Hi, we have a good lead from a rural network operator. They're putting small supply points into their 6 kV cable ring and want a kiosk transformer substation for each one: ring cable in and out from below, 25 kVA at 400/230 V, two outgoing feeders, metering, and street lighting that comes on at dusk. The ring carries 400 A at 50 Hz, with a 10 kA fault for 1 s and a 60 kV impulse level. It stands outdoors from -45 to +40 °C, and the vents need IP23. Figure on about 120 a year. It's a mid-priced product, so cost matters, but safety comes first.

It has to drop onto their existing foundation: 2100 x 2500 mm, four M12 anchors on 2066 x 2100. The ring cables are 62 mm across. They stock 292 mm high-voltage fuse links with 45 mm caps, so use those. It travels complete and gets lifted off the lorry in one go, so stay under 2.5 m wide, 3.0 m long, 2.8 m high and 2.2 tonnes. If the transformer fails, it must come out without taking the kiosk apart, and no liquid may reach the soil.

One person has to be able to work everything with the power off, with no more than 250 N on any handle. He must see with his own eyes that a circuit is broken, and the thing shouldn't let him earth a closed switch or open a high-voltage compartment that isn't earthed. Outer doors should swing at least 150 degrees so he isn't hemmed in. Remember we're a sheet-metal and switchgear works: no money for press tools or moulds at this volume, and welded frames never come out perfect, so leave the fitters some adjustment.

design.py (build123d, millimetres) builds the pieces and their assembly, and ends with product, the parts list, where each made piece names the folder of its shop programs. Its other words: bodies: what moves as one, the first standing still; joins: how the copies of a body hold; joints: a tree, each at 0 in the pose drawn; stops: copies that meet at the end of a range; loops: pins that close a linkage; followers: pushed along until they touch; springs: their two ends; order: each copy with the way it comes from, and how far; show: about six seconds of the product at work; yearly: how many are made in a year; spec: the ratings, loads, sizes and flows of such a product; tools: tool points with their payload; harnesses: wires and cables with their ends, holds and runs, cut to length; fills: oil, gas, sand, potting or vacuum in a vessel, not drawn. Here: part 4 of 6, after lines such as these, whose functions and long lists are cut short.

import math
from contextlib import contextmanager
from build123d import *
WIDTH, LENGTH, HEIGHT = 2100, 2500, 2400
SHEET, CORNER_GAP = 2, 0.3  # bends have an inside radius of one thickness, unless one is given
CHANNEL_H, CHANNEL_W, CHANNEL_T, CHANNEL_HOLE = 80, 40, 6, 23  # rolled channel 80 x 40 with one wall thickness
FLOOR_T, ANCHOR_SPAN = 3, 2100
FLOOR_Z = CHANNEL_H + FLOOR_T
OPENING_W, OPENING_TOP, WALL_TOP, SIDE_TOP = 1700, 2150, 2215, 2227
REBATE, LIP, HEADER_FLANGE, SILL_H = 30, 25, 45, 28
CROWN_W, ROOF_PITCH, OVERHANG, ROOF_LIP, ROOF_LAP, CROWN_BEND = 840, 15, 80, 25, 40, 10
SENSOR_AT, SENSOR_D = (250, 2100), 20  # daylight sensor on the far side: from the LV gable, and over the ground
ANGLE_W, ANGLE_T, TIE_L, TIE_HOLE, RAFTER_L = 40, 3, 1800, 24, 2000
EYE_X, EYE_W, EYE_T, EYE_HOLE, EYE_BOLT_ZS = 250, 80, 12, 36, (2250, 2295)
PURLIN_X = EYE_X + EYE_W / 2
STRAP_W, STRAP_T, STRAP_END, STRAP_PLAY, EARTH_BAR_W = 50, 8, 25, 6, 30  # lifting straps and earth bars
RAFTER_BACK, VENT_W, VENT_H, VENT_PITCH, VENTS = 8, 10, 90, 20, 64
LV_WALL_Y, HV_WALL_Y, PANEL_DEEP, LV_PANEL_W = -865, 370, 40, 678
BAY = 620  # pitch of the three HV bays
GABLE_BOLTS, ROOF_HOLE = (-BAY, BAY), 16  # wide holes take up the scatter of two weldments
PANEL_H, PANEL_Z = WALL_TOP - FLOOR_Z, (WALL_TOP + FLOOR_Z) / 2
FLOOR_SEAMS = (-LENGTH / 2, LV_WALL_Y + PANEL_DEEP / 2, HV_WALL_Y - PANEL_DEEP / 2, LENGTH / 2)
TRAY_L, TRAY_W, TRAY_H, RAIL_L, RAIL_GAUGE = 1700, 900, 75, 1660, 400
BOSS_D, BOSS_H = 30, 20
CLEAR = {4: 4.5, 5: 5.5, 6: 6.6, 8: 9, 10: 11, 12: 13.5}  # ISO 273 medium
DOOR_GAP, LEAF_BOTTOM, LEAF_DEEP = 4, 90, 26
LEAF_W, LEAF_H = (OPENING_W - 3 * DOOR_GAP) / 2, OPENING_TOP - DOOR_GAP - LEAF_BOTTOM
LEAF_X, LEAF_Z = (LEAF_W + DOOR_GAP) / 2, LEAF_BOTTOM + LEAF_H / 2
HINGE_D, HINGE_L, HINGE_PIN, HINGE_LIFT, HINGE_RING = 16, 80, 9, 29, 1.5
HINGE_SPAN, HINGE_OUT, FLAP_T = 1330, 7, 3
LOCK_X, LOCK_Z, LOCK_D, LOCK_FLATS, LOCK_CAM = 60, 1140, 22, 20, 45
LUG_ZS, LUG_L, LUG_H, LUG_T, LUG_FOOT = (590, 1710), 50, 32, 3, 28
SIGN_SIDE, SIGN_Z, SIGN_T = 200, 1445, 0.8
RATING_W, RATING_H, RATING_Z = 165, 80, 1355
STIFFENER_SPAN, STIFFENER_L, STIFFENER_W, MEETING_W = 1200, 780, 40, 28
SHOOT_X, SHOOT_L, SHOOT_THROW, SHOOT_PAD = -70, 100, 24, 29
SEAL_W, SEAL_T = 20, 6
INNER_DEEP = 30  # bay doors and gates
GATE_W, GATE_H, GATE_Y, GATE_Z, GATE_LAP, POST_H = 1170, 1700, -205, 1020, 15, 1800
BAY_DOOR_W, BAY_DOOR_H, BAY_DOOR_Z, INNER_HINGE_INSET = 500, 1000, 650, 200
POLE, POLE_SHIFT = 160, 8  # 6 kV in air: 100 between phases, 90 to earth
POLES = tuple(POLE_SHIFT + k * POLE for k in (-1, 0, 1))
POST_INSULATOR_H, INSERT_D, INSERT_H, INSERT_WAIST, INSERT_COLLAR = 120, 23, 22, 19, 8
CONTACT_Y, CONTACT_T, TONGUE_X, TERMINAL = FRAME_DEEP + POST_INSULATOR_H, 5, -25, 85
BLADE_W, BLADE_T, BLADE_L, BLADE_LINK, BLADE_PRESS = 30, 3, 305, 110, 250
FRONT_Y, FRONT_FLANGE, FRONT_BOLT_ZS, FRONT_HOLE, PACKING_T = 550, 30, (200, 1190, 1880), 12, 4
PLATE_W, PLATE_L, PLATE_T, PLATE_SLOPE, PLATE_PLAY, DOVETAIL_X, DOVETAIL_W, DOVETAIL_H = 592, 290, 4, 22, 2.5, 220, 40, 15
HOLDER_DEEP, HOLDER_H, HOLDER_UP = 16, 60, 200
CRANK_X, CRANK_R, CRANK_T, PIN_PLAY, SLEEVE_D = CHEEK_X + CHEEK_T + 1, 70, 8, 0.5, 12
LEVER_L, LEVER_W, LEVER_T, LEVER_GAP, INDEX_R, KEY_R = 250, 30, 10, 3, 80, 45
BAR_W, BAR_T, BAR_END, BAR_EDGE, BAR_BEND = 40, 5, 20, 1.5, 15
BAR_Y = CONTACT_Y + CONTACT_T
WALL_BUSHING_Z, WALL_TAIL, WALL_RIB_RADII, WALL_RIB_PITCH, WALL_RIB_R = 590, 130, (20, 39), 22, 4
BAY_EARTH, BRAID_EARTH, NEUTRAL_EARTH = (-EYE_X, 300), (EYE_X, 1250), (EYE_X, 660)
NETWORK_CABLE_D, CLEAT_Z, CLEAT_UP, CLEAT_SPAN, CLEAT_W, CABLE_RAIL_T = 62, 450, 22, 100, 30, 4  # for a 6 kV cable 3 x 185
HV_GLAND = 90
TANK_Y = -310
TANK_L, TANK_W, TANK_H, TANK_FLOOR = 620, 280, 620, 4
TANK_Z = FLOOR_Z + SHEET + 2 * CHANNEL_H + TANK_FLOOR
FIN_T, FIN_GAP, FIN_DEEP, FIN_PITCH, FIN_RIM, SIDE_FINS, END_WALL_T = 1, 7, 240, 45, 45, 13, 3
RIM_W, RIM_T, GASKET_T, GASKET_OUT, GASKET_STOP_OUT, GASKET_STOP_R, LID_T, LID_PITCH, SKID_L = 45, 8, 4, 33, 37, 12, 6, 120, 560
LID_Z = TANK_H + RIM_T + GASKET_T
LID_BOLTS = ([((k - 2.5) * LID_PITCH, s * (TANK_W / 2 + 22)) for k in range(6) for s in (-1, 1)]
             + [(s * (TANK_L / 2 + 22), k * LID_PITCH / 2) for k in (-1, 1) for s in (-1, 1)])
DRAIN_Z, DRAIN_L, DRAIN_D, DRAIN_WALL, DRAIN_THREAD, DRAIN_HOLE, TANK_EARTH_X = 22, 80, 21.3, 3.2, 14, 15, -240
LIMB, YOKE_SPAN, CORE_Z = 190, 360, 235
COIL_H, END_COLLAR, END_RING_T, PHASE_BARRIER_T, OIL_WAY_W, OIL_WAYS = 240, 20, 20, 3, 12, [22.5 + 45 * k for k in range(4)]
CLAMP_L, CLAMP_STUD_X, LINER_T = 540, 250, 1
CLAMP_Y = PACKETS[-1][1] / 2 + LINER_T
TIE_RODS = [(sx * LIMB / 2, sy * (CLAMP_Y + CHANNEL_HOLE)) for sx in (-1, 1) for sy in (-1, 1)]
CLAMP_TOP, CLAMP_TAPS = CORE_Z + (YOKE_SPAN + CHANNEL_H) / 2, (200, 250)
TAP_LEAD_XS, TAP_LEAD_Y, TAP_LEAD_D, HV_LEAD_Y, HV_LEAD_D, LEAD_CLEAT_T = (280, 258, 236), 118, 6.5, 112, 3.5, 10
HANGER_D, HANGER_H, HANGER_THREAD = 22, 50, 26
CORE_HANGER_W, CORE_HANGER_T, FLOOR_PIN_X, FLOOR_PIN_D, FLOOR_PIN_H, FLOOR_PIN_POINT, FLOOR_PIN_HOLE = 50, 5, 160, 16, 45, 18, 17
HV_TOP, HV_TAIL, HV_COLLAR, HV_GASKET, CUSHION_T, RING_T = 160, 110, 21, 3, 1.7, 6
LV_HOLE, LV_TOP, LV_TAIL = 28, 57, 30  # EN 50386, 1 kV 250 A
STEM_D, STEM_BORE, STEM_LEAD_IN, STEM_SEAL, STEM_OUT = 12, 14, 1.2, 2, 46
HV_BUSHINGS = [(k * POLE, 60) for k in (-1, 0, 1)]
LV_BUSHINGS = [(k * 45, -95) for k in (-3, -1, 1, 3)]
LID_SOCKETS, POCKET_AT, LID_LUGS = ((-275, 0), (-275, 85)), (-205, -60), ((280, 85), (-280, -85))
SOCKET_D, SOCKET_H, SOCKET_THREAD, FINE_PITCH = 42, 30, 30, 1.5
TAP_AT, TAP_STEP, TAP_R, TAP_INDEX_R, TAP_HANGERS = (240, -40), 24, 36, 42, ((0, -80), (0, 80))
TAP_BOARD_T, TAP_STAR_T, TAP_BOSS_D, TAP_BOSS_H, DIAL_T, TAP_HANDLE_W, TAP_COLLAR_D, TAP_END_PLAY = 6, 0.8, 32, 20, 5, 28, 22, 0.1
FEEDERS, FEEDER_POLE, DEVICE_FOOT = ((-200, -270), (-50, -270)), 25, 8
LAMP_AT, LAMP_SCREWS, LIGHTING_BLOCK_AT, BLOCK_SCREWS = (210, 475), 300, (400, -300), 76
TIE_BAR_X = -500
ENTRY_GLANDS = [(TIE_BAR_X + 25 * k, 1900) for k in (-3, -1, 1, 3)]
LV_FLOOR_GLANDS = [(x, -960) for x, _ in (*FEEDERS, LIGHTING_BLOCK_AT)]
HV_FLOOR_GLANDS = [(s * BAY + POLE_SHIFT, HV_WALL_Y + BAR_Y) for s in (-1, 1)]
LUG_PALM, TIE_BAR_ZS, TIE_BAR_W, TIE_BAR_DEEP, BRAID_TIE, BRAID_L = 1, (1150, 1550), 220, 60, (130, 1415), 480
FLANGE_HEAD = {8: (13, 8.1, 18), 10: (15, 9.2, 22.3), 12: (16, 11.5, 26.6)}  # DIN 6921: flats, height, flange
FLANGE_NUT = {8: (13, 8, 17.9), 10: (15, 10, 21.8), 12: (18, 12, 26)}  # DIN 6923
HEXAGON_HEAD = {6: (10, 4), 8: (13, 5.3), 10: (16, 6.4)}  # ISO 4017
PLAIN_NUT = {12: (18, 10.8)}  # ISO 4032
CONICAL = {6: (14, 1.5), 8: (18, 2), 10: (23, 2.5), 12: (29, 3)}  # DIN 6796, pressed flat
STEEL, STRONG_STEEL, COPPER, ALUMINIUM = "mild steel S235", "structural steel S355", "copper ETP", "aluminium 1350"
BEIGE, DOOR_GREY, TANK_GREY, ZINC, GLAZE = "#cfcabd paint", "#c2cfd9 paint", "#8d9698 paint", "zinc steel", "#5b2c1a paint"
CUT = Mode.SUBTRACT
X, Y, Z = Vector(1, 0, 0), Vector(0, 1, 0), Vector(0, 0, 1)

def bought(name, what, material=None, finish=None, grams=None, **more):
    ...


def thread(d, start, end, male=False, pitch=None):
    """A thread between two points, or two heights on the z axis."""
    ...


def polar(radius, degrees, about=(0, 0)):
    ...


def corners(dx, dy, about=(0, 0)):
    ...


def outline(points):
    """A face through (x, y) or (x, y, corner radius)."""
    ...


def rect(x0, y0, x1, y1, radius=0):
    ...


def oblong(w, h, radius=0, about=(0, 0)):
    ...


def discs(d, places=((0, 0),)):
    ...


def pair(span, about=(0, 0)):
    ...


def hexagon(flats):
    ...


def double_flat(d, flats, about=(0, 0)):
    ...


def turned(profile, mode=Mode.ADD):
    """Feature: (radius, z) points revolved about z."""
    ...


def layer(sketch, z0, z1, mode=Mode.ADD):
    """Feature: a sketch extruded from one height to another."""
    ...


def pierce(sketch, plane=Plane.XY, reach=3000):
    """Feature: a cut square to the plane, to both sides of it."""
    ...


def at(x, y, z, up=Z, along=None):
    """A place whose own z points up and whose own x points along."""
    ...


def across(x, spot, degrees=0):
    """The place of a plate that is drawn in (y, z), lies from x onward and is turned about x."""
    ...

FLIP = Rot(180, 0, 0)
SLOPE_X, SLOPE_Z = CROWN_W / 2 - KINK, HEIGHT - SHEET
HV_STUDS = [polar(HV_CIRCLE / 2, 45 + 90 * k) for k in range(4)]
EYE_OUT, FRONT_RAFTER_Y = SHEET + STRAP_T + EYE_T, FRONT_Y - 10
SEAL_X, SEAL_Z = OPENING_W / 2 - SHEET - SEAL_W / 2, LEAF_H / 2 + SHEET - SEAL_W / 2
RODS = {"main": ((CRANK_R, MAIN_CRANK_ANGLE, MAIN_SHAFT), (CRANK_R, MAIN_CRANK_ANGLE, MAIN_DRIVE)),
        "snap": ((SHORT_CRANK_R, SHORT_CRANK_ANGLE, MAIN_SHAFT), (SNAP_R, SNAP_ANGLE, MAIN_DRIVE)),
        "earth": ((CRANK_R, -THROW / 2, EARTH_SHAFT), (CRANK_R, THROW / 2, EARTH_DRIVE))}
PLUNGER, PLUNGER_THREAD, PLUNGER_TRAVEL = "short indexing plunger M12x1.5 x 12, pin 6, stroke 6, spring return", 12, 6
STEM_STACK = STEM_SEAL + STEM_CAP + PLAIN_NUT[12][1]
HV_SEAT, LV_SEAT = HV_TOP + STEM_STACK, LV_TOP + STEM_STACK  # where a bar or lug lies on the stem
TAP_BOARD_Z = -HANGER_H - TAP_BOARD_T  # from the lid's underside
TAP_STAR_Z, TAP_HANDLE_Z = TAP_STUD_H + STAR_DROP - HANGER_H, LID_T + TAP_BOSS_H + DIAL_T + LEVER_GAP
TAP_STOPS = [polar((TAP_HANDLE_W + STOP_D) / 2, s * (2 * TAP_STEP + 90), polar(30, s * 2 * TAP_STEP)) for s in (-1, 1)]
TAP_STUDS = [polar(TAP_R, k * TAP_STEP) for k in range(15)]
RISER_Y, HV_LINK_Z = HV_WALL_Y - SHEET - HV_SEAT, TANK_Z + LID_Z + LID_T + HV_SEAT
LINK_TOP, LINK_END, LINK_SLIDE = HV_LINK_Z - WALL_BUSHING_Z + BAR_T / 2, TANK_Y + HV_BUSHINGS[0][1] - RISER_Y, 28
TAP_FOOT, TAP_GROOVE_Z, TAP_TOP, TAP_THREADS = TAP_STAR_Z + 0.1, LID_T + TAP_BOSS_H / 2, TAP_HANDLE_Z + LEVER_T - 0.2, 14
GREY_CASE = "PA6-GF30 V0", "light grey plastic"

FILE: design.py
@bought("Lighting terminals", "covered terminal block, 4 ways, 10 mm2, 45 A, 600 V", *GREY_CASE, 90)
def make_lighting_terminals():
    ways = [(k * 7.5, s) for k in (-3, -1, 1, 3) for s in (-1, 1)]
    with BuildPart() as part:
        extrude(oblong(BLOCK_SCREWS + 14, 38, 3), DEVICE_FOOT)
        extrude(oblong(62, 38), 26)
        layer(Sketch([oblong(7, 24, about=(x, s * 19)) for x, s in ways]), 9, 16, CUT)
        layer(discs(7, [(x, s * 12) for x, s in ways]), 21, 26, CUT)
        pierce(discs(CLEAR[5], pair(BLOCK_SCREWS)))
    return part.part

# ======================================================================== bought fasteners and door furniture
def flanged_hexagon(flats, high, flange):
    """Feature: the head of a flange bolt, or a flange nut."""
    turned([(0, 0), (flange / 2, 0), (flange / 2, 1.2), (flats / 2 - 0.5, 0.35 * high), (0, 0.35 * high)])
    extrude(hexagon(flats), high)


def make_flange_bolt(d, length):
    with BuildPart() as part:
        flanged_hexagon(*FLANGE_HEAD[d])
        layer(discs(d), -length, 0)
    return part.part


def make_flange_nut(d):
    with BuildPart() as part:
        flanged_hexagon(*FLANGE_NUT[d])
        pierce(discs(d))
    return part.part


def make_nut(d, flats, high):
    with BuildPart() as part:
        extrude(hexagon(flats), high)
        pierce(discs(d))
    return part.part


def make_hexagon_bolt(d, length, flats, high):
    with BuildPart() as part:
        extrude(hexagon(flats), high)
        layer(discs(d), -length, 0)
    return part.part


def sprung_hexagon(d, flats, high):
    """Feature: a hexagon on its captive conical washer."""
    outside, thick = CONICAL[d]
    extrude(discs(outside), thick)
    layer(hexagon(flats), thick, thick + high)


def make_contact_bolt(d, length):
    with BuildPart() as part:
        sprung_hexagon(d, *HEXAGON_HEAD[d])
        layer(discs(d), CONICAL[d][1] - length, 0)
    return part.part


@bought("Contact nut M12", "hexagon nut M12 with captive conical washer DIN 6796, class 8, zinc plated", "steel, class 8", ZINC, 28,
        threads=[thread(12, 0, CONICAL[12][1] + PLAIN_NUT[12][1])])
def make_contact_nut():
    with BuildPart() as part:
        sprung_hexagon(12, *PLAIN_NUT[12])
        pierce(discs(12))
    return part.part


@bought("Knife rivet", "RIVET 8x14")
@bought("Blade rivet", "RIVET 8x11")
def make_rivet(grip):
    with BuildPart() as part:
        with BuildSketch(Plane.XZ):
            with BuildLine():
                RadiusArc((0, 4.8), (7, 0), 7.5)
                Polyline((7, 0), (4, 0), (4, -grip), (7, -grip))
                RadiusArc((7, -grip), (0, -grip - 4.8), 7.5)
                Line((0, -grip - 4.8), (0, 4.8))
            make_face()
        revolve(axis=Axis.Z)
    return part.part


def make_pan_screw(d, length, head, high):
    with BuildPart() as part:
        turned([(0, -length), (d / 2, -length), (d / 2, 0), (head / 2, 0), (head / 2, high, high / 2), (0, high)])
        for w, h in ((d, 0.8), (0.8, d)):
            layer(oblong(w, h), high / 2, high, CUT)
    return part.part


def make_pin(d, z0, z1):
    with BuildPart() as part:
        layer(discs(d), z0, z1)
    return part.part


def flange_bolt(d, length):
    """Enters that bolt as a piece, and gives its name."""
    flats, high, _ = FLANGE_HEAD[d]
    bought(f"Flange bolt M{d}x{length}", f"hex flange bolt M{d} x {length}, class 8.8, zinc plated, DIN 6921", "steel, class 8.8", ZINC,
           round(0.00785 * (flats ** 2 * high + 0.65 * d * d * length)), threads=[thread(d, 0, -length, True)])
    return f"Flange bolt M{d}x{length}"


def contact_bolt(d, length):
    flats, high = HEXAGON_HEAD[d]
    bought(f"Contact bolt M{d}x{length}", f"hexagon bolt M{d} x {length} with captive conical washer, class 8.8, zinc plated, DIN 6900-5", "steel, class 8.8", ZINC,
           round(0.00785 * (1.4 * flats ** 2 * high + 0.65 * d * d * length)), threads=[thread(d, 0, CONICAL[d][1] - length, True)])
    return f"Contact bolt M{d}x{length}"


def flange_nut(d):
    flats, high, _ = FLANGE_NUT[d]
    bought(f"Flange nut M{d}", f"serrated flange nut M{d}, class 8, zinc plated, DIN 6923", "steel, class 8", ZINC,
           round(0.00785 * high * (flats ** 2 - 0.7 * d * d)), threads=[thread(d, 0, high)])
    return f"Flange nut M{d}"


DISC_SPRING_H = 0.53  # 155 N
bought("Weld stud M10x45", "weld stud M10 x 45, ISO 13918 PD, steel 4.8", STEEL, ZINC, 25, threads=[thread(10, 3, 45, True)])
bought("Contact disc spring", "contact spring disc 16 x 8.2 x 0.4, free height 0.9", "spring steel", ZINC, 0.5)
bought("Brass nut M12", "hexagon nut M12, brass, DIN 934", "brass", "brass", 16, threads=[thread(12, 0, PLAIN_NUT[12][1])])
for standard_name, standard in {"Hexagon bolt M8x25": "ISO4017 M8x25", "Locking nut M8": "ISO7040 M8", "Pan screw M4x16": "ISO7045 M4x16", "Pan screw M5x12": "ISO7045 M5x12",
                                "Tapping screw": "TAPPING 4.2x9.5", "Threaded rod M10x410": "ROD M10x410"}.items():
    bought(standard_name, standard)
GLANDS = {20: (25, 27, 9, 8.5, 13), 40: (53, 46, 15, 28, 80), HV_GLAND: (102, 70, 20, NETWORK_CABLE_D, 380)}  # flats, height, thread, cable, grams
for size, (_, _, long, _, weight) in GLANDS.items():
    gland_pitch = FINE_PITCH if size < HV_GLAND else 2  # IEC 60423
    bought(f"Cable gland M{size}", f"cable gland M{size} x {gland_pitch}, nylon, IP68", "PA6", "light grey plastic", weight, threads=[thread(size, 0, -long, True, gland_pitch)])
    bought(f"Gland nut M{size}", f"gland locknut M{size} x {gland_pitch}, nylon", "PA6", "light grey plastic", size // 4, threads=[thread(size, 0, 6, pitch=gland_pitch)])


def make_cable_gland(size):
    flats, high, long, cable, _ = GLANDS[size]
    with BuildPart() as part:
        turned([(0, -long), (size / 2, -long), (size / 2, 0), (flats / 2 - 1, 0), (flats / 2 - 1, high, high / 5), (0, high)])
        layer(hexagon(flats), 0, high / 4)
        layer(hexagon(flats), 0.45 * high, 0.75 * high)
        pierce(discs(cable))
    return part.part


HINGE = "weld-on lift-off barrel hinge 16 x 80 with flaps, pin 9"

GAP_FLAP, TANGENT_FLAP = (DOOR_GAP - FLAP_T) / 2, (HINGE_D - FLAP_T) / 2
HINGES = {"Left leaf": (GAP_FLAP, 28), "Right leaf": (-GAP_FLAP, 28), "Left inner": (TANGENT_FLAP, 18), "Right inner": (-TANGENT_FLAP, 18)}  # the flap's offset and reach
for hinge_kind in HINGES:
    bought(f"{hinge_kind} hinge pin", HINGE, STEEL, BEIGE, 90)
    bought(f"{hinge_kind} hinge socket", HINGE, STEEL, DOOR_GREY, 60)


def make_hinge_pin(offset, reach):
    r, pin, seat = HINGE_D / 2, HINGE_PIN / 2, -HINGE_RING / 2
    with BuildPart() as part:
        turned([(0, -HINGE_L / 2), (r, -HINGE_L / 2, 2), (r, seat), (r - 1, seat), (r - 1, -seat), (pin, -seat), (pin, HINGE_LIFT - 1.5), (pin - 1.5, HINGE_LIFT), (0, HINGE_LIFT)])
        layer(rect(5, offset - FLAP_T / 2, reach, offset + FLAP_T / 2), 3 - HINGE_L / 2, seat - 1)
    return part.part


def make_hinge_socket(offset, reach):
    r, bore, seat = HINGE_D / 2, HINGE_PIN / 2 + 0.1, HINGE_RING / 2
    with BuildPart() as part:
        turned([(bore, seat), (r, seat), (r, HINGE_L / 2, 2), (0, HINGE_L / 2), (0, HINGE_LIFT + 1), (bore, HINGE_LIFT + 1)])
        layer(rect(5, -offset - FLAP_T / 2, reach, -offset + FLAP_T / 2), seat + 1, HINGE_L / 2 - 3)
    return part.part


LOCK = "quarter-turn cam lock 22 x 32, cam 45, triangular key, with spring detent"
GATE_LOCK = "trapped-key cam lock 22 x 32, cam 45, with spring detent; the key comes out only when it is locked"
for lock_kind, lock_unit, face_finish in (("Lock", LOCK, "blackened steel"), ("Gate lock", GATE_LOCK, "brass")):
    bought(f"{lock_kind} nut", lock_unit, "zinc", ZINC, 10, threads=[thread(LOCK_D, 0, 5, pitch=FINE_PITCH)])
    bought(f"{lock_kind} housing", lock_unit, "zinc", "chrome", 45, threads=[thread(LOCK_D, 0, -REBATE, True, FINE_PITCH)])
    bought(f"{lock_kind} insert", lock_unit, "zinc", face_finish, 30)
    bought(f"{lock_kind} cam", lock_unit, "steel", ZINC, 32)


def make_lock_housing():
    with BuildPart() as part:
        turned([(0, 0), (14, 0), (14, 3), (12, 5), (0, 5)])
        layer(double_flat(LOCK_D, LOCK_FLATS), -REBATE - SHEET + 0.1, 0)
        layer(discs(18), -8, 5, CUT)
        pierce(discs(12))
    return part.part


def make_lock_insert(keyed=False):
    back = -REBATE - SHEET
    with BuildPart() as part:
        turned([(0, back), (5.95, back), (5.95, -7.9), (8.8, -7.9), (8.8, -5), (0, -5)])
        layer(discs(17.6) - oblong(2.7, 9) if keyed else outline([(*polar(6, 90 + 120 * k), 1) for k in range(3)]), -5, 3)
        layer(oblong(8, 8), back - 4, back)
    return part.part


def make_lock_cam():
    with BuildPart() as part:  # with its screw
        extrude(rect(-10, -9, LOCK_CAM, 9, 5), 4)
        for s in (-1, 1):  # ramps draw the door onto its seals
            extrude(Plane.YZ.offset(15) * outline([(s * 3, 0), (s * 9, 0), (s * 9, 3)]), LOCK_CAM, mode=CUT)
        pierce(oblong(8, 8))
        layer(discs(14), 4, 5.5)
        layer(hexagon(10), 5.5, 9.5)
    return part.part


SHOOT_BOLT = "weld-on shoot bolt 100 x 36, bolt 10, throw 24, with friction spring"


@bought("Shoot bolt guide", SHOOT_BOLT, STEEL, DOOR_GREY, 70)
def make_shoot_bolt_guide():
    with BuildPart() as part:
        extrude(rect(-SHOOT_L, -18, 0, 18), 1.2)
        extrude(Plane.YZ * outline([(-6.5, 0), (6.5, 0), (6.5, 12.8, 6.5), (-6.5, 12.8, 6.5)]), -SHOOT_L)
        pierce(discs(10.1, [(0, 6.3)]), Plane.YZ)
        layer(rect(-43 - SHOOT_THROW, -3.2, -37, 3.2), 6.3, 13, CUT)
    return part.part


@bought("Shoot bolt", SHOOT_BOLT, STEEL, ZINC, 66)
def make_shoot_bolt():
    with BuildPart() as part:
        extrude(Plane.YZ.offset(SHOOT_THROW) * discs(10, [(0, 6.3)]), -SHOOT_L)
        layer(discs(6, [(-40, 0)]), 6.3, 16)
        layer(discs(11, [(-40, 0)]), 16, 22)
    return part.part


# ======================================================================== the fitter's book
# Each call below places copies, and notes their body, their joins and their step of the order.
PLACES, BODIES, JOINS, JOINTS, STOPS, LOOPS, FOLLOWERS, SPRINGS, ORDER = {}, {"housing": []}, [], [], [], [], [], [], []
FRAMES, BODY, STEPS, ONWARD = [Location()], ["housing"], [ORDER], [[]]


def point(*p):
    return [round(v, 3) for v in (FRAMES[-1] * Pos(*p)).position]


def heading(way, place=Location()):
    whole = FRAMES[-1] * place
    return [round(v, 5) + 0.0 for v in (whole * Pos(way)).position - whole.position]


@contextmanager
def stacked(stack, item):
    stack.append(item)
    yield
    stack.pop()


def within(place):
    """Places and ways inside are counted from this one."""
    return stacked(FRAMES, FRAMES[-1] * place)


def moving(body):
    return stacked(BODY, body)


def reached_by(*moves):
    """The rest of the way out, for what is put deep inside."""
    return stacked(ONWARD, [heading(move) for move in moves] + ONWARD[-1])


def way_in(way, travel, place=Location()):
    if isinstance(way, list):
        return {"path": [heading(move) for move in way] + ONWARD[-1]}
    return {"path": [heading(way * travel, place), *ONWARD[-1]]} if ONWARD[-1] else {"from": heading(way, place), "travel": travel}


@contextmanager
def bench(name, way, travel=100, **more):
    """What is put inside is built aside, and then comes in as one."""
    with stacked(STEPS, steps := []):
        yield
    STEPS[-1] += [{"group": name, "steps": steps}, {"put": ["@" + name], **way_in(way, travel), **more}]


def copy(piece, place, body=None):
    PLACES.setdefault(piece, []).append(FRAMES[-1] * place)
    name = f"{piece}-{len(PLACES[piece])}"
    BODIES.setdefault(body or BODY[-1], []).append(name)
    return name


def step(names, place, way=None, travel=60):
    STEPS[-1].append({"put": list(names), **(way_in(Z, travel, place) if way is None else way_in(way, travel))})


def join(name, **joins):
    for how, others in joins.items():
        JOINS.extend([other, name, how] for other in ([others] if isinstance(others, str) else others))


def put(piece, places, way=None, travel=60, **joins):
    """One copy, or a list of them, in one step; they come along their own z unless a way is given."""
    many = places if isinstance(places, list) else [places]
    names = [copy(piece, place) for place in many]
    step(names, many[0], way, travel)
    for name in names:
        join(name, **joins)
    return names if many is places else names[0]


def unit(fixed, mover, body, place, way=None, travel=60, **joins):
    """A bought unit with a part that moves."""
    names = copy(fixed, place), copy(mover, place, body)
    step(names, place, way, travel)
    join(names[0], **joins)
    return names


def screwed(d, length, places):
    return put(flange_bolt(d, length), places, travel=length + 5)


def bolted(d, length, places, grip, nut=None, bolt_way=(), nut_way=()):
    """Flange bolts with flange nuts, or with the nut named; each may have a way on out."""
    with reached_by(*bolt_way):
        screwed(d, length, places)
    with reached_by(*nut_way):
        put(nut or flange_nut(d), [place * Pos(0, 0, -grip) * FLIP for place in places], travel=length - grip + 2)


def joint(name, kind, spot, axis, limits, on="housing", **more):
    JOINTS.append({"name": name, "type": kind, "on": on, "moves": name, "at": point(*spot), "axis": heading(axis), **({"range": limits} if limits else {}), **more})


def stop(name, value, *pair):
    STOPS.append({"joint": name, "at": value, "between": list(pair)})


# ======================================================================== housing
# In a wall's own frame x runs to the right as seen from outside, and y inward.
DOORWAYS = {"LV": Pos(0, -LENGTH / 2), "transformer": Pos(-WIDTH / 2, 0) * Rot(0, 0, -90),
            "HV": Pos(0, LENGTH / 2) * Rot(0, 0, 180), "louvred": Pos(WIDTH / 2, 0) * Rot(0, 0, 90)}
PARTITIONS = (Pos(0, LV_WALL_Y), Pos(0, HV_WALL_Y) * Rot(0, 0, 180))
BAYS = {"line 1": Pos(BAY, HV_WALL_Y), "fuse": Pos(0, HV_WALL_Y), "line 2": Pos(-BAY, HV_WALL_Y)}
BAY_DOORS = {bay: at(0, FRONT_Y, BAY_DOOR_Z, -Y, -X if bay == "line 2" else X) for bay in BAYS}  # the outer doors hinge toward the middle
JAMBS = {"LV": (1, 2), "transformer": (4, 1), "HV": (3, 4), "louvred": (2, 3)}  # corner panels left and right
SIDE_WALL_X, CLEAT_Y = 1.5 * BAY + SHEET / 2, HV_WALL_Y + BAR_Y - NETWORK_CABLE_D / 2
SENSOR = at(WIDTH / 2, SENSOR_AT[0] - LENGTH / 2, SENSOR_AT[1], X)
GATES = {"near gate": at(-SIDE_WALL_X, GATE_Y, GATE_Z, X, -Y), "far gate": at(SIDE_WALL_X, GATE_Y, GATE_Z, -X, -Y)}
LEAF_SWING = {"LV": 183, "HV": 183, "transformer": 181, "louvred": 180}  # until the leaf meets the corner
WALL_BUSHINGS = [at(x, HV_WALL_Y - SHEET, WALL_BUSHING_Z, -Y) for x in POLES]
GATE_SWING, BAY_DOOR_SWING = 128, {"line 1": 124, "fuse": 124, "line 2": 118}
LIPS, CORNER_PANELS = {}, []


def opened(doorway, degrees=170):
    """The joint values at which a pair of doors stands open."""
    return {f"{doorway} lock": 90, f"{doorway} right leaf": degrees, f"{doorway} top bolt": SHOOT_THROW, f"{doorway} bottom bolt": SHOOT_THROW, f"{doorway} left leaf": degrees}


def leaf_hinges(side):
    return [at(side * (OPENING_W - DOOR_GAP) / 2, -HINGE_OUT, LEAF_Z + s * HINGE_SPAN / 2, Z, Y) for s in (-1, 1)]


def inner_hinges(w, h, flap):
    """Their hand and places. In an inner door's frame z points into the wall that it shuts on, and x toward its lock."""
    up = heading(Y)[2]
    return "Left" if up > 0 else "Right", [at(-(w + HINGE_D) / 2, s * (h / 2 - INNER_HINGE_INSET), -HINGE_D / 2, Y * up, flap) for s in (-1, 1)]


def weld_inner_pins(w, h, wall):
    hand, places = inner_hinges(w, h, -X)
    put(f"{hand} inner hinge pin", places, -Z, weld=wall)


def weld_housing():
    mid, web = CHANNEL_H / 2, WIDTH / 2 - CHANNEL_W
    first = put("Side channel", at(-web, 0, mid, Z, Y))
    ends = [put("Cross channel", at(0, s * (LENGTH / 2 - CHANNEL_W), mid, Z, X * s), X, weld=first) for s in (-1, 1)]
    inner = [put("Cross channel", at(0, y - s * CHANNEL_W / 2, mid, Z, X * s), X, weld=first)  # the outer two have their webs under the straps
             for y, s in ((FLOOR_SEAMS[1], 1), (TANK_Y - RAIL_GAUGE / 2, 1), (TANK_Y + RAIL_GAUGE / 2, 1), (FLOOR_SEAMS[2], -1))]
    sides = [first, put("Side channel", at(web, 0, mid, Z, -Y), X, weld=ends + inner)]
    bosses = [at(web + CHANNEL_T, LV_WALL_Y, mid, X), at(-OPENING_W / 2, LENGTH / 2 - CHANNEL_W + CHANNEL_T, mid, Y)]  # for the site's earth
    for place, on in zip(bosses, (sides[1], ends[1])):
        put("Earth boss", place, weld=on)
    floors = [put(piece, at(0, y, CHANNEL_H), weld=sides + under) for piece, y, under in
              zip(("LV floor", "Transformer floor", "HV floor"), FLOOR_SEAMS, ([ends[0], inner[0]], inner, [inner[3], ends[1]]))]
    tray = put("Oil tray", at(0, TANK_Y, FLOOR_Z), weld=floors[1])
    put("Transformer rail", [at(POLE_SHIFT, TANK_Y + s * (RAIL_GAUGE / 2 - CHANNEL_HOLE), FLOOR_Z + SHEET + mid, Z, X * s) for s in (-1, 1)], travel=100, weld=tray)

    def weld_flats(piece, partition, x, panel):
        with within(Pos(x, 0) * PARTITIONS[partition]):
            return put(piece, [at(s * EYE_X, SHEET, 0, Y, Z) for s in (-1, 1)], [Z * 10, Y * 60], weld=[panel, inner[3 * partition]])

    def weld_boss(place, *on):
        put("Earth boss", place, weld=on)
        bosses.append(place)

    middle = put("LV partition middle", at(0, LV_WALL_Y, PANEL_Z, Y, -X), Z, weld=floors[:2])
    weld_boss(at(NEUTRAL_EARTH[0], LV_WALL_Y + SHEET, NEUTRAL_EARTH[1], -Y), weld_flats("LV lifting strap", 0, 0, middle)[1])
    for s, piece in ((-1, "LV partition left"), (1, "LV partition right")):
        panel = put(piece, at(s * LV_PANEL_W, LV_WALL_Y, PANEL_Z, Y, -X), [Z * 10, -Y * 60], weld=[middle, *floors[:2]])
        put("Gate post", at(s * 1.5 * BAY, LV_WALL_Y + SHEET, GATE_Z, Z * s, X * s), Y, weld=panel)
        if s < 0:
            put("Cable tie bar", [at(TIE_BAR_X, LV_WALL_Y + SHEET, z) for z in TIE_BAR_ZS], Y, weld=panel)
    fuse_panel = put("Fuse bay panel", at(0, HV_WALL_Y, PANEL_Z, -Y), Z, weld=floors[1:])
    right, left = weld_flats("HV lifting strap", 1, 0, fuse_panel)
    weld_boss(at(BAY_EARTH[0], HV_WALL_Y - SHEET - STRAP_T, BAY_EARTH[1], -Y), left)
    weld_boss(at(BRAID_EARTH[0], HV_WALL_Y - SHEET, BRAID_EARTH[1], Y), right)
    put("Bushing plate", at(0, HV_WALL_Y, WALL_BUSHING_Z, Y), weld=fuse_panel)
    walls = []
    for s in (-1, 1):
        divider = put("Bay divider", across(s * BAY / 2 - SHEET / 2, (HV_WALL_Y, FLOOR_Z)), [Z * 10, X * 60 * s], weld=[fuse_panel, floors[2]])
        panel = put("Line bay panel", at(s * BAY, HV_WALL_Y, PANEL_Z, -Y), [Z * 10, X * 60 * s], weld=[divider, *floors[1:]])
        for (x, z), bar in zip((BRAID_EARTH, BAY_EARTH), weld_flats("Earth bar", 1, s * BAY, panel)):
            weld_boss(at(s * BAY + x, HV_WALL_Y - SHEET, z, Y), bar)
        rail = put("Cable rail", at(s * BAY, CLEAT_Y, CLEAT_Z, Z, -X), X * s, weld=divider)
        walls.append(put("Bay side wall", across(s * 1.5 * BAY - SHEET / 2, (HV_WALL_Y, FLOOR_Z)), [Z * 10, X * 60 * s], weld=[panel, rail, floors[2]]))
    for wall, gate in zip(walls, GATES.values()):
        with within(gate):
            weld_inner_pins(GATE_W, GATE_H, wall)

    for sx, sy, on in ((-1, -1, [floors[0]]), (1, -1, [floors[0]]), (1, 1, [floors[2], walls[1]]), (-1, 1, [floors[2], walls[0]])):
        piece = "Sensor corner panel" if sx > sy else "Corner panel"
        corner = put(piece, at(sx * WIDTH / 2, sy * LENGTH / 2, (OPENING_TOP + FLOOR_Z) / 2, Z * sx * sy, X * -sx), [Z * 10, Vector(sx, sy) * 50], weld=on)
        CORNER_PANELS.append(corner)
        put("Corner gusset", at(sx * WIDTH / 2, sy * LENGTH / 2, OPENING_TOP - FLOOR_T / 2, Z * sx * sy, X * -sx), Z, 100, weld=corner)
    for name, floor in (("LV", floors[0]), ("HV", floors[2]), ("transformer", floors[1]), ("louvred", floors[1])):
        jambs = [CORNER_PANELS[k - 1] for k in JAMBS[name]]
        with within(DOORWAYS[name]):
            LIPS[name] = (put("Sill", at(0, REBATE, FLOOR_Z), weld=floor),
                          put("Gable header" if name in ("LV", "HV") else "Side header", at(0, 0, OPENING_TOP), Z, 120, weld=[f"Corner gusset-{k}" for k in JAMBS[name]]))
            for side, hand, jamb in zip((-1, 1), ("Left", "Right"), jambs):
                put(f"{hand} leaf hinge pin", leaf_hinges(side), -Y, weld=jamb)
    for place in bosses:
        screwed(10, 16, [place * Pos(0, 0, BOSS_H)])


def fit_cable_entries():
    for size, wall, places in ((40, FLOOR_T, [at(*p, FLOOR_Z) for p in LV_FLOOR_GLANDS]), (HV_GLAND, FLOOR_T, [at(*p, FLOOR_Z) for p in HV_FLOOR_GLANDS]),
                               (20, SHEET, [at(x, LV_WALL_Y + SHEET, z, Y) for x, z in ENTRY_GLANDS])):
        put(f"Cable gland M{size}", places)
        put(f"Gland nut M{size}", [place * Pos(0, 0, -wall) * FLIP for place in places], travel=30)
    put("Cable cleat", [at(x, CLEAT_Y, CLEAT_Z + CLEAT_UP) for x, _ in HV_FLOOR_GLANDS], Y)
    screwed(8, 12, [at(u, CLEAT_Y + SHEET, z, Y) for x, _ in HV_FLOOR_GLANDS for u, z in pair(CLEAT_SPAN, (x, CLEAT_Z + CLEAT_UP))])
    put("Daylight sensor", SENSOR)
    put(f"Gland nut M{SENSOR_D}", SENSOR * Pos(0, 0, -SHEET) * FLIP, travel=30)


def fit_roof():
    rafters = [("Rafter", PARTITIONS[0] * Pos(0, -RAFTER_BACK)), ("Vented rafter", PARTITIONS[1] * Pos(0, -RAFTER_BACK)), ("Rafter", Pos(0, HV_WALL_Y + FRONT_RAFTER_Y))]
    with bench("roof", Z, 200):
        crown = put("Roof crown", at(0, 0, HEIGHT))
        slopes = [put("Roof slope", Rot(0, 0, turn) * Pos(SLOPE_X, 0, SLOPE_Z) * Rot(0, ROOF_PITCH, 0), Vector(s, 0, -1).normalized(), weld=crown) for s, turn in ((1, 0), (-1, 180))]
        purlins = put("Purlin", [at(s * PURLIN_X, 0, SLOPE_Z, -Z, Y * s) for s in (-1, 1)], travel=250, weld=crown)
        for piece, frame in rafters:
            put(piece, frame * at(0, 0, WALL_TOP, Y, -X), -Z, 250, weld=[crown, *slopes, *purlins])
        for frame, turn in zip(PARTITIONS, (1, -1)):
            for s, purlin in zip((-turn, turn), purlins):  # the purlins take the inward pull of the slings
                put("Lifting eye", frame * at(s * EYE_X, EYE_OUT, HEIGHT, -Y), Z, 200, weld=[purlin, crown])
        for name in ("LV", "HV"):
            with within(DOORWAYS[name]):
                plate = put("Gable", at(0, SHEET, WALL_TOP, -Y), -Z, 250, weld=[crown, *slopes, *purlins])
                put("Roof tie", at(0, SHEET, WALL_TOP), -Z, 100, weld=plate)
    for frame in PARTITIONS:
        with within(frame), reached_by(Y * 120, -Z * 300, X * WIDTH):
            screwed(10, 25, [at(s * EYE_X, EYE_OUT, z, Y) for s in (-1, 1) for z in EYE_BOLT_ZS])
    for name in ("LV", "HV"):
        with within(DOORWAYS[name]), reached_by(Y * 120, -Z * 200, -Y * 300):
            bolted(10, 20, [at(x, TIE_HOLE, WALL_TOP + ANGLE_T) for x in GABLE_BOLTS], ANGLE_T + SHEET)


# ======================================================================== doors
def fit_lock(name, door, place, kind="Lock", **more):
    """Gives the place of the cam, which is screwed on once the door hangs."""
    with within(place):
        housing, insert = unit(f"{kind} housing", f"{kind} insert", name, Location())
        put(f"{kind} nut", Pos(0, 0, -SHEET) * FLIP)
        joint(name, "hinge", (0, 0, 0), Z, [0, 90], door, holds_by=[insert, housing], **more)
    return place * Pos(0, 0, -REBATE - SHEET) * FLIP


def hung(name, hinge, axis, out):
    """A door is dropped onto its pins while open, and then shut."""
    up = (hinge * Pos(Z)).position - hinge.position
    return bench(name, [up * (HINGE_LIFT + 3), out * 120], turn={"at": point(*hinge.position), "axis": heading(axis), "angle": 90})


def left_leaf_open(name):
    """The left leaf stands open during the last step."""
    STEPS[-1][-1]["aside"] = {part: heading(Vector(-LEAF_W - 50, -200)) for body in ("left leaf", "top bolt", "bottom bolt") for part in BODIES[f"{name} {body}"]}


def fit_doors(name):
    kind, jambs, (sill, head) = "louvred leaf" if name == "louvred" else "leaf", [CORNER_PANELS[k - 1] for k in JAMBS[name]], LIPS[name]
    unlocked = {f"{name} lock": 90}
    ajar = {**unlocked, f"{name} right leaf": 100}
    shoot_bolts = {f"{name} {end} bolt": at(SHOOT_X, SHEET + SHOOT_PAD, LEAF_Z + s * (LEAF_H / 2 - LIP - 1), Y, Z * s) for s, end in ((1, "top"), (-1, "bottom"))}
    for side, hand in ((-1, "left"), (1, "right")):
        body, x, hinges = f"{name} {hand} leaf", side * LEAF_X, leaf_hinges(side)
        after = unlocked if side > 0 else {**ajar, f"{name} top bolt": SHOOT_THROW, f"{name} bottom bolt": SHOOT_THROW}
        joint(body, "hinge", hinges[0].position, Z * side, [0, LEAF_SWING[name]], after=after)
        with moving(body), hung(body, hinges[0], Z * side, -Y):
            skin = put(f"{hand.title()} {kind}", at(x, 0, LEAF_Z, Y, -X))
            stiffeners = put("Leaf stiffener", [at(x, SHEET, LEAF_Z + s * STIFFENER_SPAN / 2, Y) for s in (-1, 1)], weld=skin)
            put(f"{hand.title()} leaf hinge socket", hinges, -Y, weld=skin)
            put("Padlock lug", [at(side * (DOOR_GAP / 2 + 2 * SHEET + LUG_T / 2), 0, z, X * side, -Y) for z in LUG_ZS], -Y, weld=skin)
            if side < 0:
                strip = put("Meeting strip", at(0, 0, LEAF_Z), Y, weld=skin)
                pads = put("Shoot bolt pad", [place * Pos(-SHOOT_L / 2, 0, -SHOOT_PAD) for place in shoot_bolts.values()], weld=skin)
                if name == "HV":
                    ledge = LEAF_Z - (STIFFENER_SPAN - STIFFENER_W) / 2
                    put("Plate holder", at(x, SHEET, ledge + HOLDER_UP, Y), weld=skin)
                    for k in (2, 1):
                        put("Insulating plate", at(x, HOLDER_DEEP - (k - 1) * PLATE_T - k * PIN_PLAY, ledge, -Y), [Z * (HOLDER_UP + HOLDER_H), Y * 60], rests=stiffeners[0])
            else:
                cam = fit_lock(f"{name} lock", body, at(LOCK_X, 0, LOCK_Z, -Y, -X))
                if name == "LV":
                    put("Rating plate", at(x, 0, RATING_Z, -Y), glue=skin)
            put("Warning plate", at(x, 0, SIGN_Z, -Y), glue=skin)
        if side < 0:
            for (bolt_name, place), pad in zip(shoot_bolts.items(), pads):  # set to the lips once the leaf hangs
                with moving(body):
                    guide, bolt = unit("Shoot bolt guide", "Shoot bolt", bolt_name, place, [Y * 25, Vector(LEAF_X, 0, (LEAF_Z - place.position.Z) / 4), -Y * 200], weld=pad)
                with within(place):
                    joint(bolt_name, "slide", (0, 0, 6.3), -X, [0, SHOOT_THROW], body, after=ajar, holds_by=[bolt, guide])
                for value in (0, SHOOT_THROW):
                    stop(bolt_name, value, bolt, guide)
            for s, lip, jamb in zip((-1, 1), (sill, head), jambs):
                put("Cross seal", at(0, REBATE, LEAF_Z + s * SEAL_Z, -Y), glue=lip)
                left_leaf_open(name)
                put("Upright seal", at(s * SEAL_X, REBATE, LEAF_Z, -Y, Z), glue=jamb)
                left_leaf_open(name)
            with moving(body):
                put("Upright seal", at(SEAL_W / 2 - 1, REBATE, LEAF_Z, -Y, Z), X, glue=strip)
    with moving(f"{name} lock"):
        put("Lock cam", cam, [Y * 10, -X * LEAF_X, -Y * 150])
    left_leaf_open(name)


def fit_inner_door(name, piece, w, h, swing, doorway, after, lock="Lock"):
    hand, hinges = inner_hinges(w, h, -Z)
    joint(name, "hinge", hinges[0].position, Y, [0, swing], after={**opened(doorway), **after, f"{name} lock": 90})
    with moving(name), hung(name, hinges[0], Y, -Z):
        skin = put(piece, Pos(0, 0, -INNER_DEEP))
        put(f"{hand} inner hinge socket", hinges, -X, weld=skin)
        cam = fit_lock(f"{name} lock", name, at(w / 2 - LOCK_CAM, 0, -INNER_DEEP, -Z), lock, after=opened(doorway))
    with moving(f"{name} lock"):
        put(f"{lock} cam", cam)


# ======================================================================== bushings and transformer
TANK, CORE_EARTH = Pos(POLE_SHIFT, TANK_Y, TANK_Z), (-CLAMP_TAPS[1], CLAMP_Y + CHANNEL_HOLE)


def cap_stems(ends):
    """Seal and cap at these ends of porcelains."""
    for piece, z in (("Stem seal", 0), ("Stem cap", STEM_SEAL)):
        put(piece, [place * Pos(0, 0, z) for place in ends], travel=95)


def clamp_on_stems(places):
    put("Contact nut M12", places, travel=30)


def fit_hv_bushings(places, kind, tail):
    put("HV bushing gasket", places)
    for k, place in enumerate(places, 1):
        with within(place), bench(f"{kind} bushing {k}", Z, 220):
            put(f"{kind} bushing", Location())
            put(f"{kind} stem", Location(), travel=400)
            cap_stems([Pos(0, 0, HV_TOP)])
            cap_stems([Pos(0, 0, -tail) * FLIP])
        cushion = put("Collar cushion", place * Pos(0, 0, HV_COLLAR), travel=200)
        put("Bushing clamp ring", place * Pos(0, 0, HV_COLLAR + CUSHION_T), travel=200, glue=cushion)
    return [place * Pos(*p, HV_COLLAR + CUSHION_T + RING_T) for place in places for p in HV_STUDS]


def build_tank():
    floor = put("Tank floor", Pos(0, 0, -TANK_FLOOR))
    put("Tank skid", [at(s * (RAIL_GAUGE / 2 - CHANNEL_HOLE), 0, -TANK_FLOOR - CHANNEL_H / 2, -Z, Y * s) for s in (-1, 1)], weld=floor)
    put("Floor pin", [Pos(s * FLOOR_PIN_X, s * (CLAMP_Y + CHANNEL_HOLE)) for s in (-1, 1)], weld=floor)
    walls = put("Tank side wall", [at(-s * TANK_L / 2, s * TANK_W / 2, 0, Z, X * s) for s in (-1, 1)], weld=floor)
    ends = [put(piece, at(s * (TANK_L / 2 - END_WALL_T), s * TANK_W / 2, 0, Z, Y * -s), X * s, weld=[floor, *walls]) for s, piece in ((-1, "Tank drain wall"), (1, "Tank end wall"))]
    rim = put("Tank rim", Pos(0, 0, TANK_H), weld=walls + ends)
    put("Gasket stop", Pos(0, 0, LID_Z - GASKET_T / 2), weld=rim)
    put("Earth boss", boss := at(TANK_EARTH_X, TANK_W / 2 + FIN_T, DRAIN_Z, Y), weld=walls[1])
    put("Drain pipe", at(-TANK_L / 2, 0, DRAIN_Z, -X), weld=ends[0])
    with within(Pos(-TANK_L / 2 - DRAIN_L - 16, 0, DRAIN_Z)):
        body, lever = unit("Drain valve body", "Drain valve lever", "drain valve", Location(), -X)
        joint("drain valve", "hinge", (0, 0, 0), Z, [0, 90], holds_by=[lever, body])
        put("Drain plug", at(-27.5, 0, 0, -X))
    screwed(10, 16, [boss * Pos(0, 0, BOSS_H)])
    put("Lid gasket", Pos(0, 0, TANK_H + RIM_T))


def build_lid():
    """Counted from the lid's underside."""
    lid, tap = put("Tank lid", Location()), Pos(*TAP_AT)
    hv, lv = ([Pos(*p, LID_T) for p in row] for row in (HV_BUSHINGS, LV_BUSHINGS))
    put("Core hanger", [at(x, math.copysign(CLAMP_Y, y), CLAMP_TOP - LID_Z, Z, X * math.copysign(1, y)) for x, y in TIE_RODS], -Z, weld=lid)
    put("Lid hanger", [tap * Pos(*p) * FLIP for p in TAP_HANGERS], weld=lid)
    put("Lid socket", [Pos(*p, LID_T) for p in LID_SOCKETS], weld=lid)
    put("Thermometer pocket", Pos(*POCKET_AT, LID_T), travel=90, weld=lid)
    put("Lid lug", [at(*p, LID_T, -Y) for p in LID_LUGS], Z, weld=lid)
    put("Weld stud M10x45", [place * Pos(*p) for place in hv for p in HV_STUDS], weld=lid)
    with within(tap):
        boss = put("Tap boss", Pos(0, 0, LID_T), weld=lid)
        dial = put("Tap dial", Pos(0, 0, LID_T + TAP_BOSS_H), weld=boss)
        dowels = put("Stop pin", [Pos(*p, LID_T + TAP_BOSS_H) for p in TAP_STOPS], press=dial)
        with moving("tap switch"):
            with bench("tap rotor", -Z):
                put("Tap shaft", Location())
                put("Tap O-ring", Pos(0, 0, TAP_GROOVE_Z))
                put("Tap star", Pos(0, 0, TAP_STAR_Z), -Z)
                put("Pan screw M5x12", Pos(0, 0, TAP_STAR_Z) * FLIP)
            handle = put("Tap handle", Pos(0, 0, TAP_HANDLE_Z))
            screwed(8, 12, [Pos(0, 0, TAP_HANDLE_Z + LEVER_T)])
            plunger, pin = unit("Plunger body", "Plunger pin", "tap pin", Pos(TAP_INDEX_R, 0, TAP_HANDLE_Z + LEVER_T))
        joint("tap switch", "hinge", (0, 0, LID_T), Z, [-2 * TAP_STEP, 2 * TAP_STEP], after={"tap pin": PLUNGER_TRAVEL}, holds_by=[pin, dial])
        joint("tap pin", "slide", (TAP_INDEX_R, 0, TAP_HANDLE_Z), Z, [0, PLUNGER_TRAVEL], "tap switch", holds_by=[pin, plunger])
        for steps, pulled, dowel in zip((-2, 2), (0, PLUNGER_TRAVEL), dowels):
            stop("tap switch", steps * TAP_STEP, handle, dowel)
            stop("tap pin", pulled, pin, plunger)
        with bench("tap board", -Z):
            board = put("Tap board", Pos(0, 0, TAP_BOARD_Z))
            put("Tap stud", [Pos(*p, -HANGER_H) for p in TAP_STUDS], press=board)
        screwed(10, 25, [Pos(*p, TAP_BOARD_Z) * FLIP for p in TAP_HANGERS])
    put(flange_nut(10), fit_hv_bushings(hv, "HV", HV_TAIL), travel=17)
    under = [Pos(*p) * FLIP for p in LV_BUSHINGS]
    put("LV bushing gasket", lv)
    put("LV bushing top", lv)
    put("LV bushing foot", under)
    put("LV stem", lv, travel=160)
    cap_stems([place * Pos(0, 0, LV_TOP) for place in lv])
    cap_stems([place * Pos(0, 0, LV_TAIL) for place in under])
    clamp_on_stems([place * Pos(0, 0, LV_SEAT + LUG_PALM) for place in lv])
    clamp_on_stems([place * Pos(0, 0, LV_TAIL + STEM_STACK + LUG_PALM) for place in under] + [place * FLIP * Pos(0, 0, HV_TAIL + STEM_STACK + LUG_PALM) for place in hv])


def build_core_and_coils():
    limbs, coil_z = [Pos(k * LIMB, 0) for k in (-1, 0, 1)], CORE_Z - COIL_H / 2

    def clamp_yoke(yoke, z):
        for s in (-1, 1):
            liner = put("Yoke liner", at(0, s * (CLAMP_Y - LINER_T), z, Y * s), glue=yoke)
            put("Yoke clamp", at(0, s * CLAMP_Y, z, Z, X * s), Y * s, glue=liner)
        bolted(10, 110, [at(s * CLAMP_STUD_X, CLAMP_Y + CHANNEL_T, z, Y) for s in (-1, 1)], 2 * (CLAMP_Y + CHANNEL_T))

    core, coils = put("Core yoke", at(0, 0, CORE_Z, Y)), []
    put("Core middle limb", at(0, 0, CORE_Z, Y), Z, glue=core)
    put("Core outer limb", [at(0, 0, CORE_Z, Y, X * s) for s in (-1, 1)], Z, 100, glue=core)
    clamp_yoke(core, CORE_Z - YOKE_SPAN / 2)
    rings = put("Coil end ring", [limb * Pos(0, 0, coil_z - END_RING_T) for limb in limbs], travel=400, glue=core)
    for phase, limb, end_ring in zip("ABC", limbs, rings):
        with bench(f"coil {phase}", Z, 400):
            under = put("Core tube", limb * Pos(0, 0, coil_z))
            for piece in ("LV coil", "Coil barrier"):
                under = put(piece, limb * Pos(0, 0, coil_z), travel=COIL_H + 10, glue=under)
            STEPS[-1].append({"put": [winding := copy("HV coil", limb * Pos(0, 0, coil_z + END_COLLAR))], "in_place": "wound"})
            join(winding, glue=under)
        join(under, glue=end_ring)
        coils.append(under)
    put("Phase barrier", [across(s * LIMB / 2, (0, CORE_Z)) for s in (-1, 1)], Z, 400, glue=core)
    for limb, coil in zip(limbs, coils):
        put("Coil end ring", limb * Pos(0, 0, coil_z + COIL_H + END_RING_T) * FLIP, Z, 150, glue=coil)
    clamp_yoke(put("Core yoke", at(0, 0, CORE_Z, -Y), Z, 100), CORE_Z + YOKE_SPAN / 2)
    put("Threaded rod M10x410", [Pos(*p, CLAMP_TOP + 24) for p in TIE_RODS], travel=420)
    for p in TIE_RODS:
        put(flange_nut(10), Pos(*p, CORE_Z - (YOKE_SPAN - CHANNEL_H) / 2 - CHANNEL_T) * FLIP, [-Z * 30, Y * p[1]])
    put("Lead cleat", Pos(0, 0, CLAMP_TOP))
    screwed(8, 20, [Pos(x, CLAMP_Y + CHANNEL_HOLE, CLAMP_TOP + LEAD_CLEAT_T) for x, _ in pair(2 * CLAMP_TAPS[0])])
    put(contact_bolt(8, 16), Pos(*CORE_EARTH, CLAMP_TOP + LUG_PALM))


def fit_transformer():
    with within(TANK):
        with bench("transformer", [Z * 5, -X * 1600]):
            build_tank()
            with bench("active part", Z, 700):
                build_core_and_coils()
                with within(Pos(0, 0, LID_Z)), bench("lid", Z, 200):
                    build_lid()
                for p in TIE_RODS:
                    put(flange_nut(10), Pos(*p, CLAMP_TOP + CORE_HANGER_T), [Z * 22, Y * 3 * p[1]])
            screwed(8, 20, [Pos(*p, LID_Z + LID_T) for p in LID_BOLTS])
            for piece, p in zip(("Relief valve", "Oil gauge"), LID_SOCKETS):
                put(piece, Pos(*p, LID_Z + LID_T + SOCKET_H), travel=90)
        for x, y in corners(RAIL_GAUGE, RAIL_GAUGE):
            bolted(12, 30, [Pos(x, y, CHANNEL_T - TANK_FLOOR - CHANNEL_H)], 2 * CHANNEL_T, bolt_way=[X * 6 * x], nut_way=[Y * y / 2, X * 2 * x, Z * HEIGHT])
    put("Transformer link", [at(x, RISER_Y, WALL_BUSHING_Z) for x in POLES], [-Y * (LINK_SLIDE - 1), Z * 60])
    clamp_on_stems([place * Pos(0, 0, HV_SEAT + BAR_T) for place in WALL_BUSHINGS])
    clamp_on_stems([Pos(POLE_SHIFT + x, TANK_Y + y, HV_LINK_Z + BAR_T) for x, y in HV_BUSHINGS])


# ======================================================================== HV bays
def on_x(x, spot, side=1):
    """The place of a round part that points along x."""
    return at(x, *spot, X * side)


def fit_posts(places, under, insert="Insulator insert"):
    """Post insulators with their inserts cemented in, each bolted from behind."""
    for place in places:
        with within(place), bench(f"post {len(PLACES.get('Post insulator', [])) + 1}", Z):
            post = put("Post insulator", Location())
            put(insert, Pos(0, 0, INSERT_H) * FLIP, glue=post)
            put(insert, Pos(0, 0, POST_INSULATOR_H - INSERT_H), glue=post)
    screwed(10, 20, [place * Pos(0, 0, -under) * FLIP for place in places])


def twin_strips(piece, x, spot, degrees, travel=60):
    """Their bevelled faces look at each other."""
    put(piece, [across(x, spot, degrees) * turn * Pos(0, 0, -CONTACT_T / 2 - BLADE_T) for turn in (FLIP, Location())], Y, travel)

def through_strips(x, riveted, sprung, knife=False):
    """Rivets and bolts through twin strips; disc springs under the nuts give the contact pressure. A knife lies under the rivet and the last spring."""
    outside = CONTACT_T / 2 + BLADE_T
    seats = [on_x(x + outside + BLADE_T * (knife and spot == sprung[-1]), spot) for spot in sprung]
    put("Knife rivet" if knife else "Blade rivet", [on_x(x + outside + BLADE_T * knife, spot) for spot in riveted], travel=30)
    put("Hexagon bolt M8x25", [on_x(x - outside, spot, -1) for spot in sprung], travel=30)
    put("Contact disc spring", seats, travel=20)
    put("Locking nut M8", [seat * Pos(0, 0, DISC_SPRING_H) for seat in seats], travel=20)


def on_flats(side, shaft_at, degrees):
    """The place of a crank or cam on a shaft's end, with its face z = 0 toward the middle."""
    return across(side * CRANK_X, shaft_at, degrees) * (FLIP if side < 0 else Location())


def bolt_end(side, shaft_at):
    screwed(10, 16, [on_x(side * (CRANK_X + CRANK_T), shaft_at, side)])


def loop(first, second, x, spot):
    LOOPS.append({"between": [first, second], "at": point(x, *spot), "axis": [1, 0, 0]})


ROD_X, ROD_SIDES = CRANK_X + CRANK_T + (CRANK_T + PIN_PLAY) / 2, {"main": 1, "earth": -1}
BLADE_XS = [x + TONGUE_X for x in POLES]


def rod_of(bay, kind):
    """The line switches have spring drives; the disconnector and the earthing blades follow the hand."""
    return "snap" if kind == "main" and bay != "fuse" else kind


def lug_angle(bay, kind):
    """The way that the lug's flat on a switch shaft faces: square to the crank, and toward the front."""
    return RODS[rod_of(bay, kind)][0][1] - 90 * ROD_SIDES[kind]
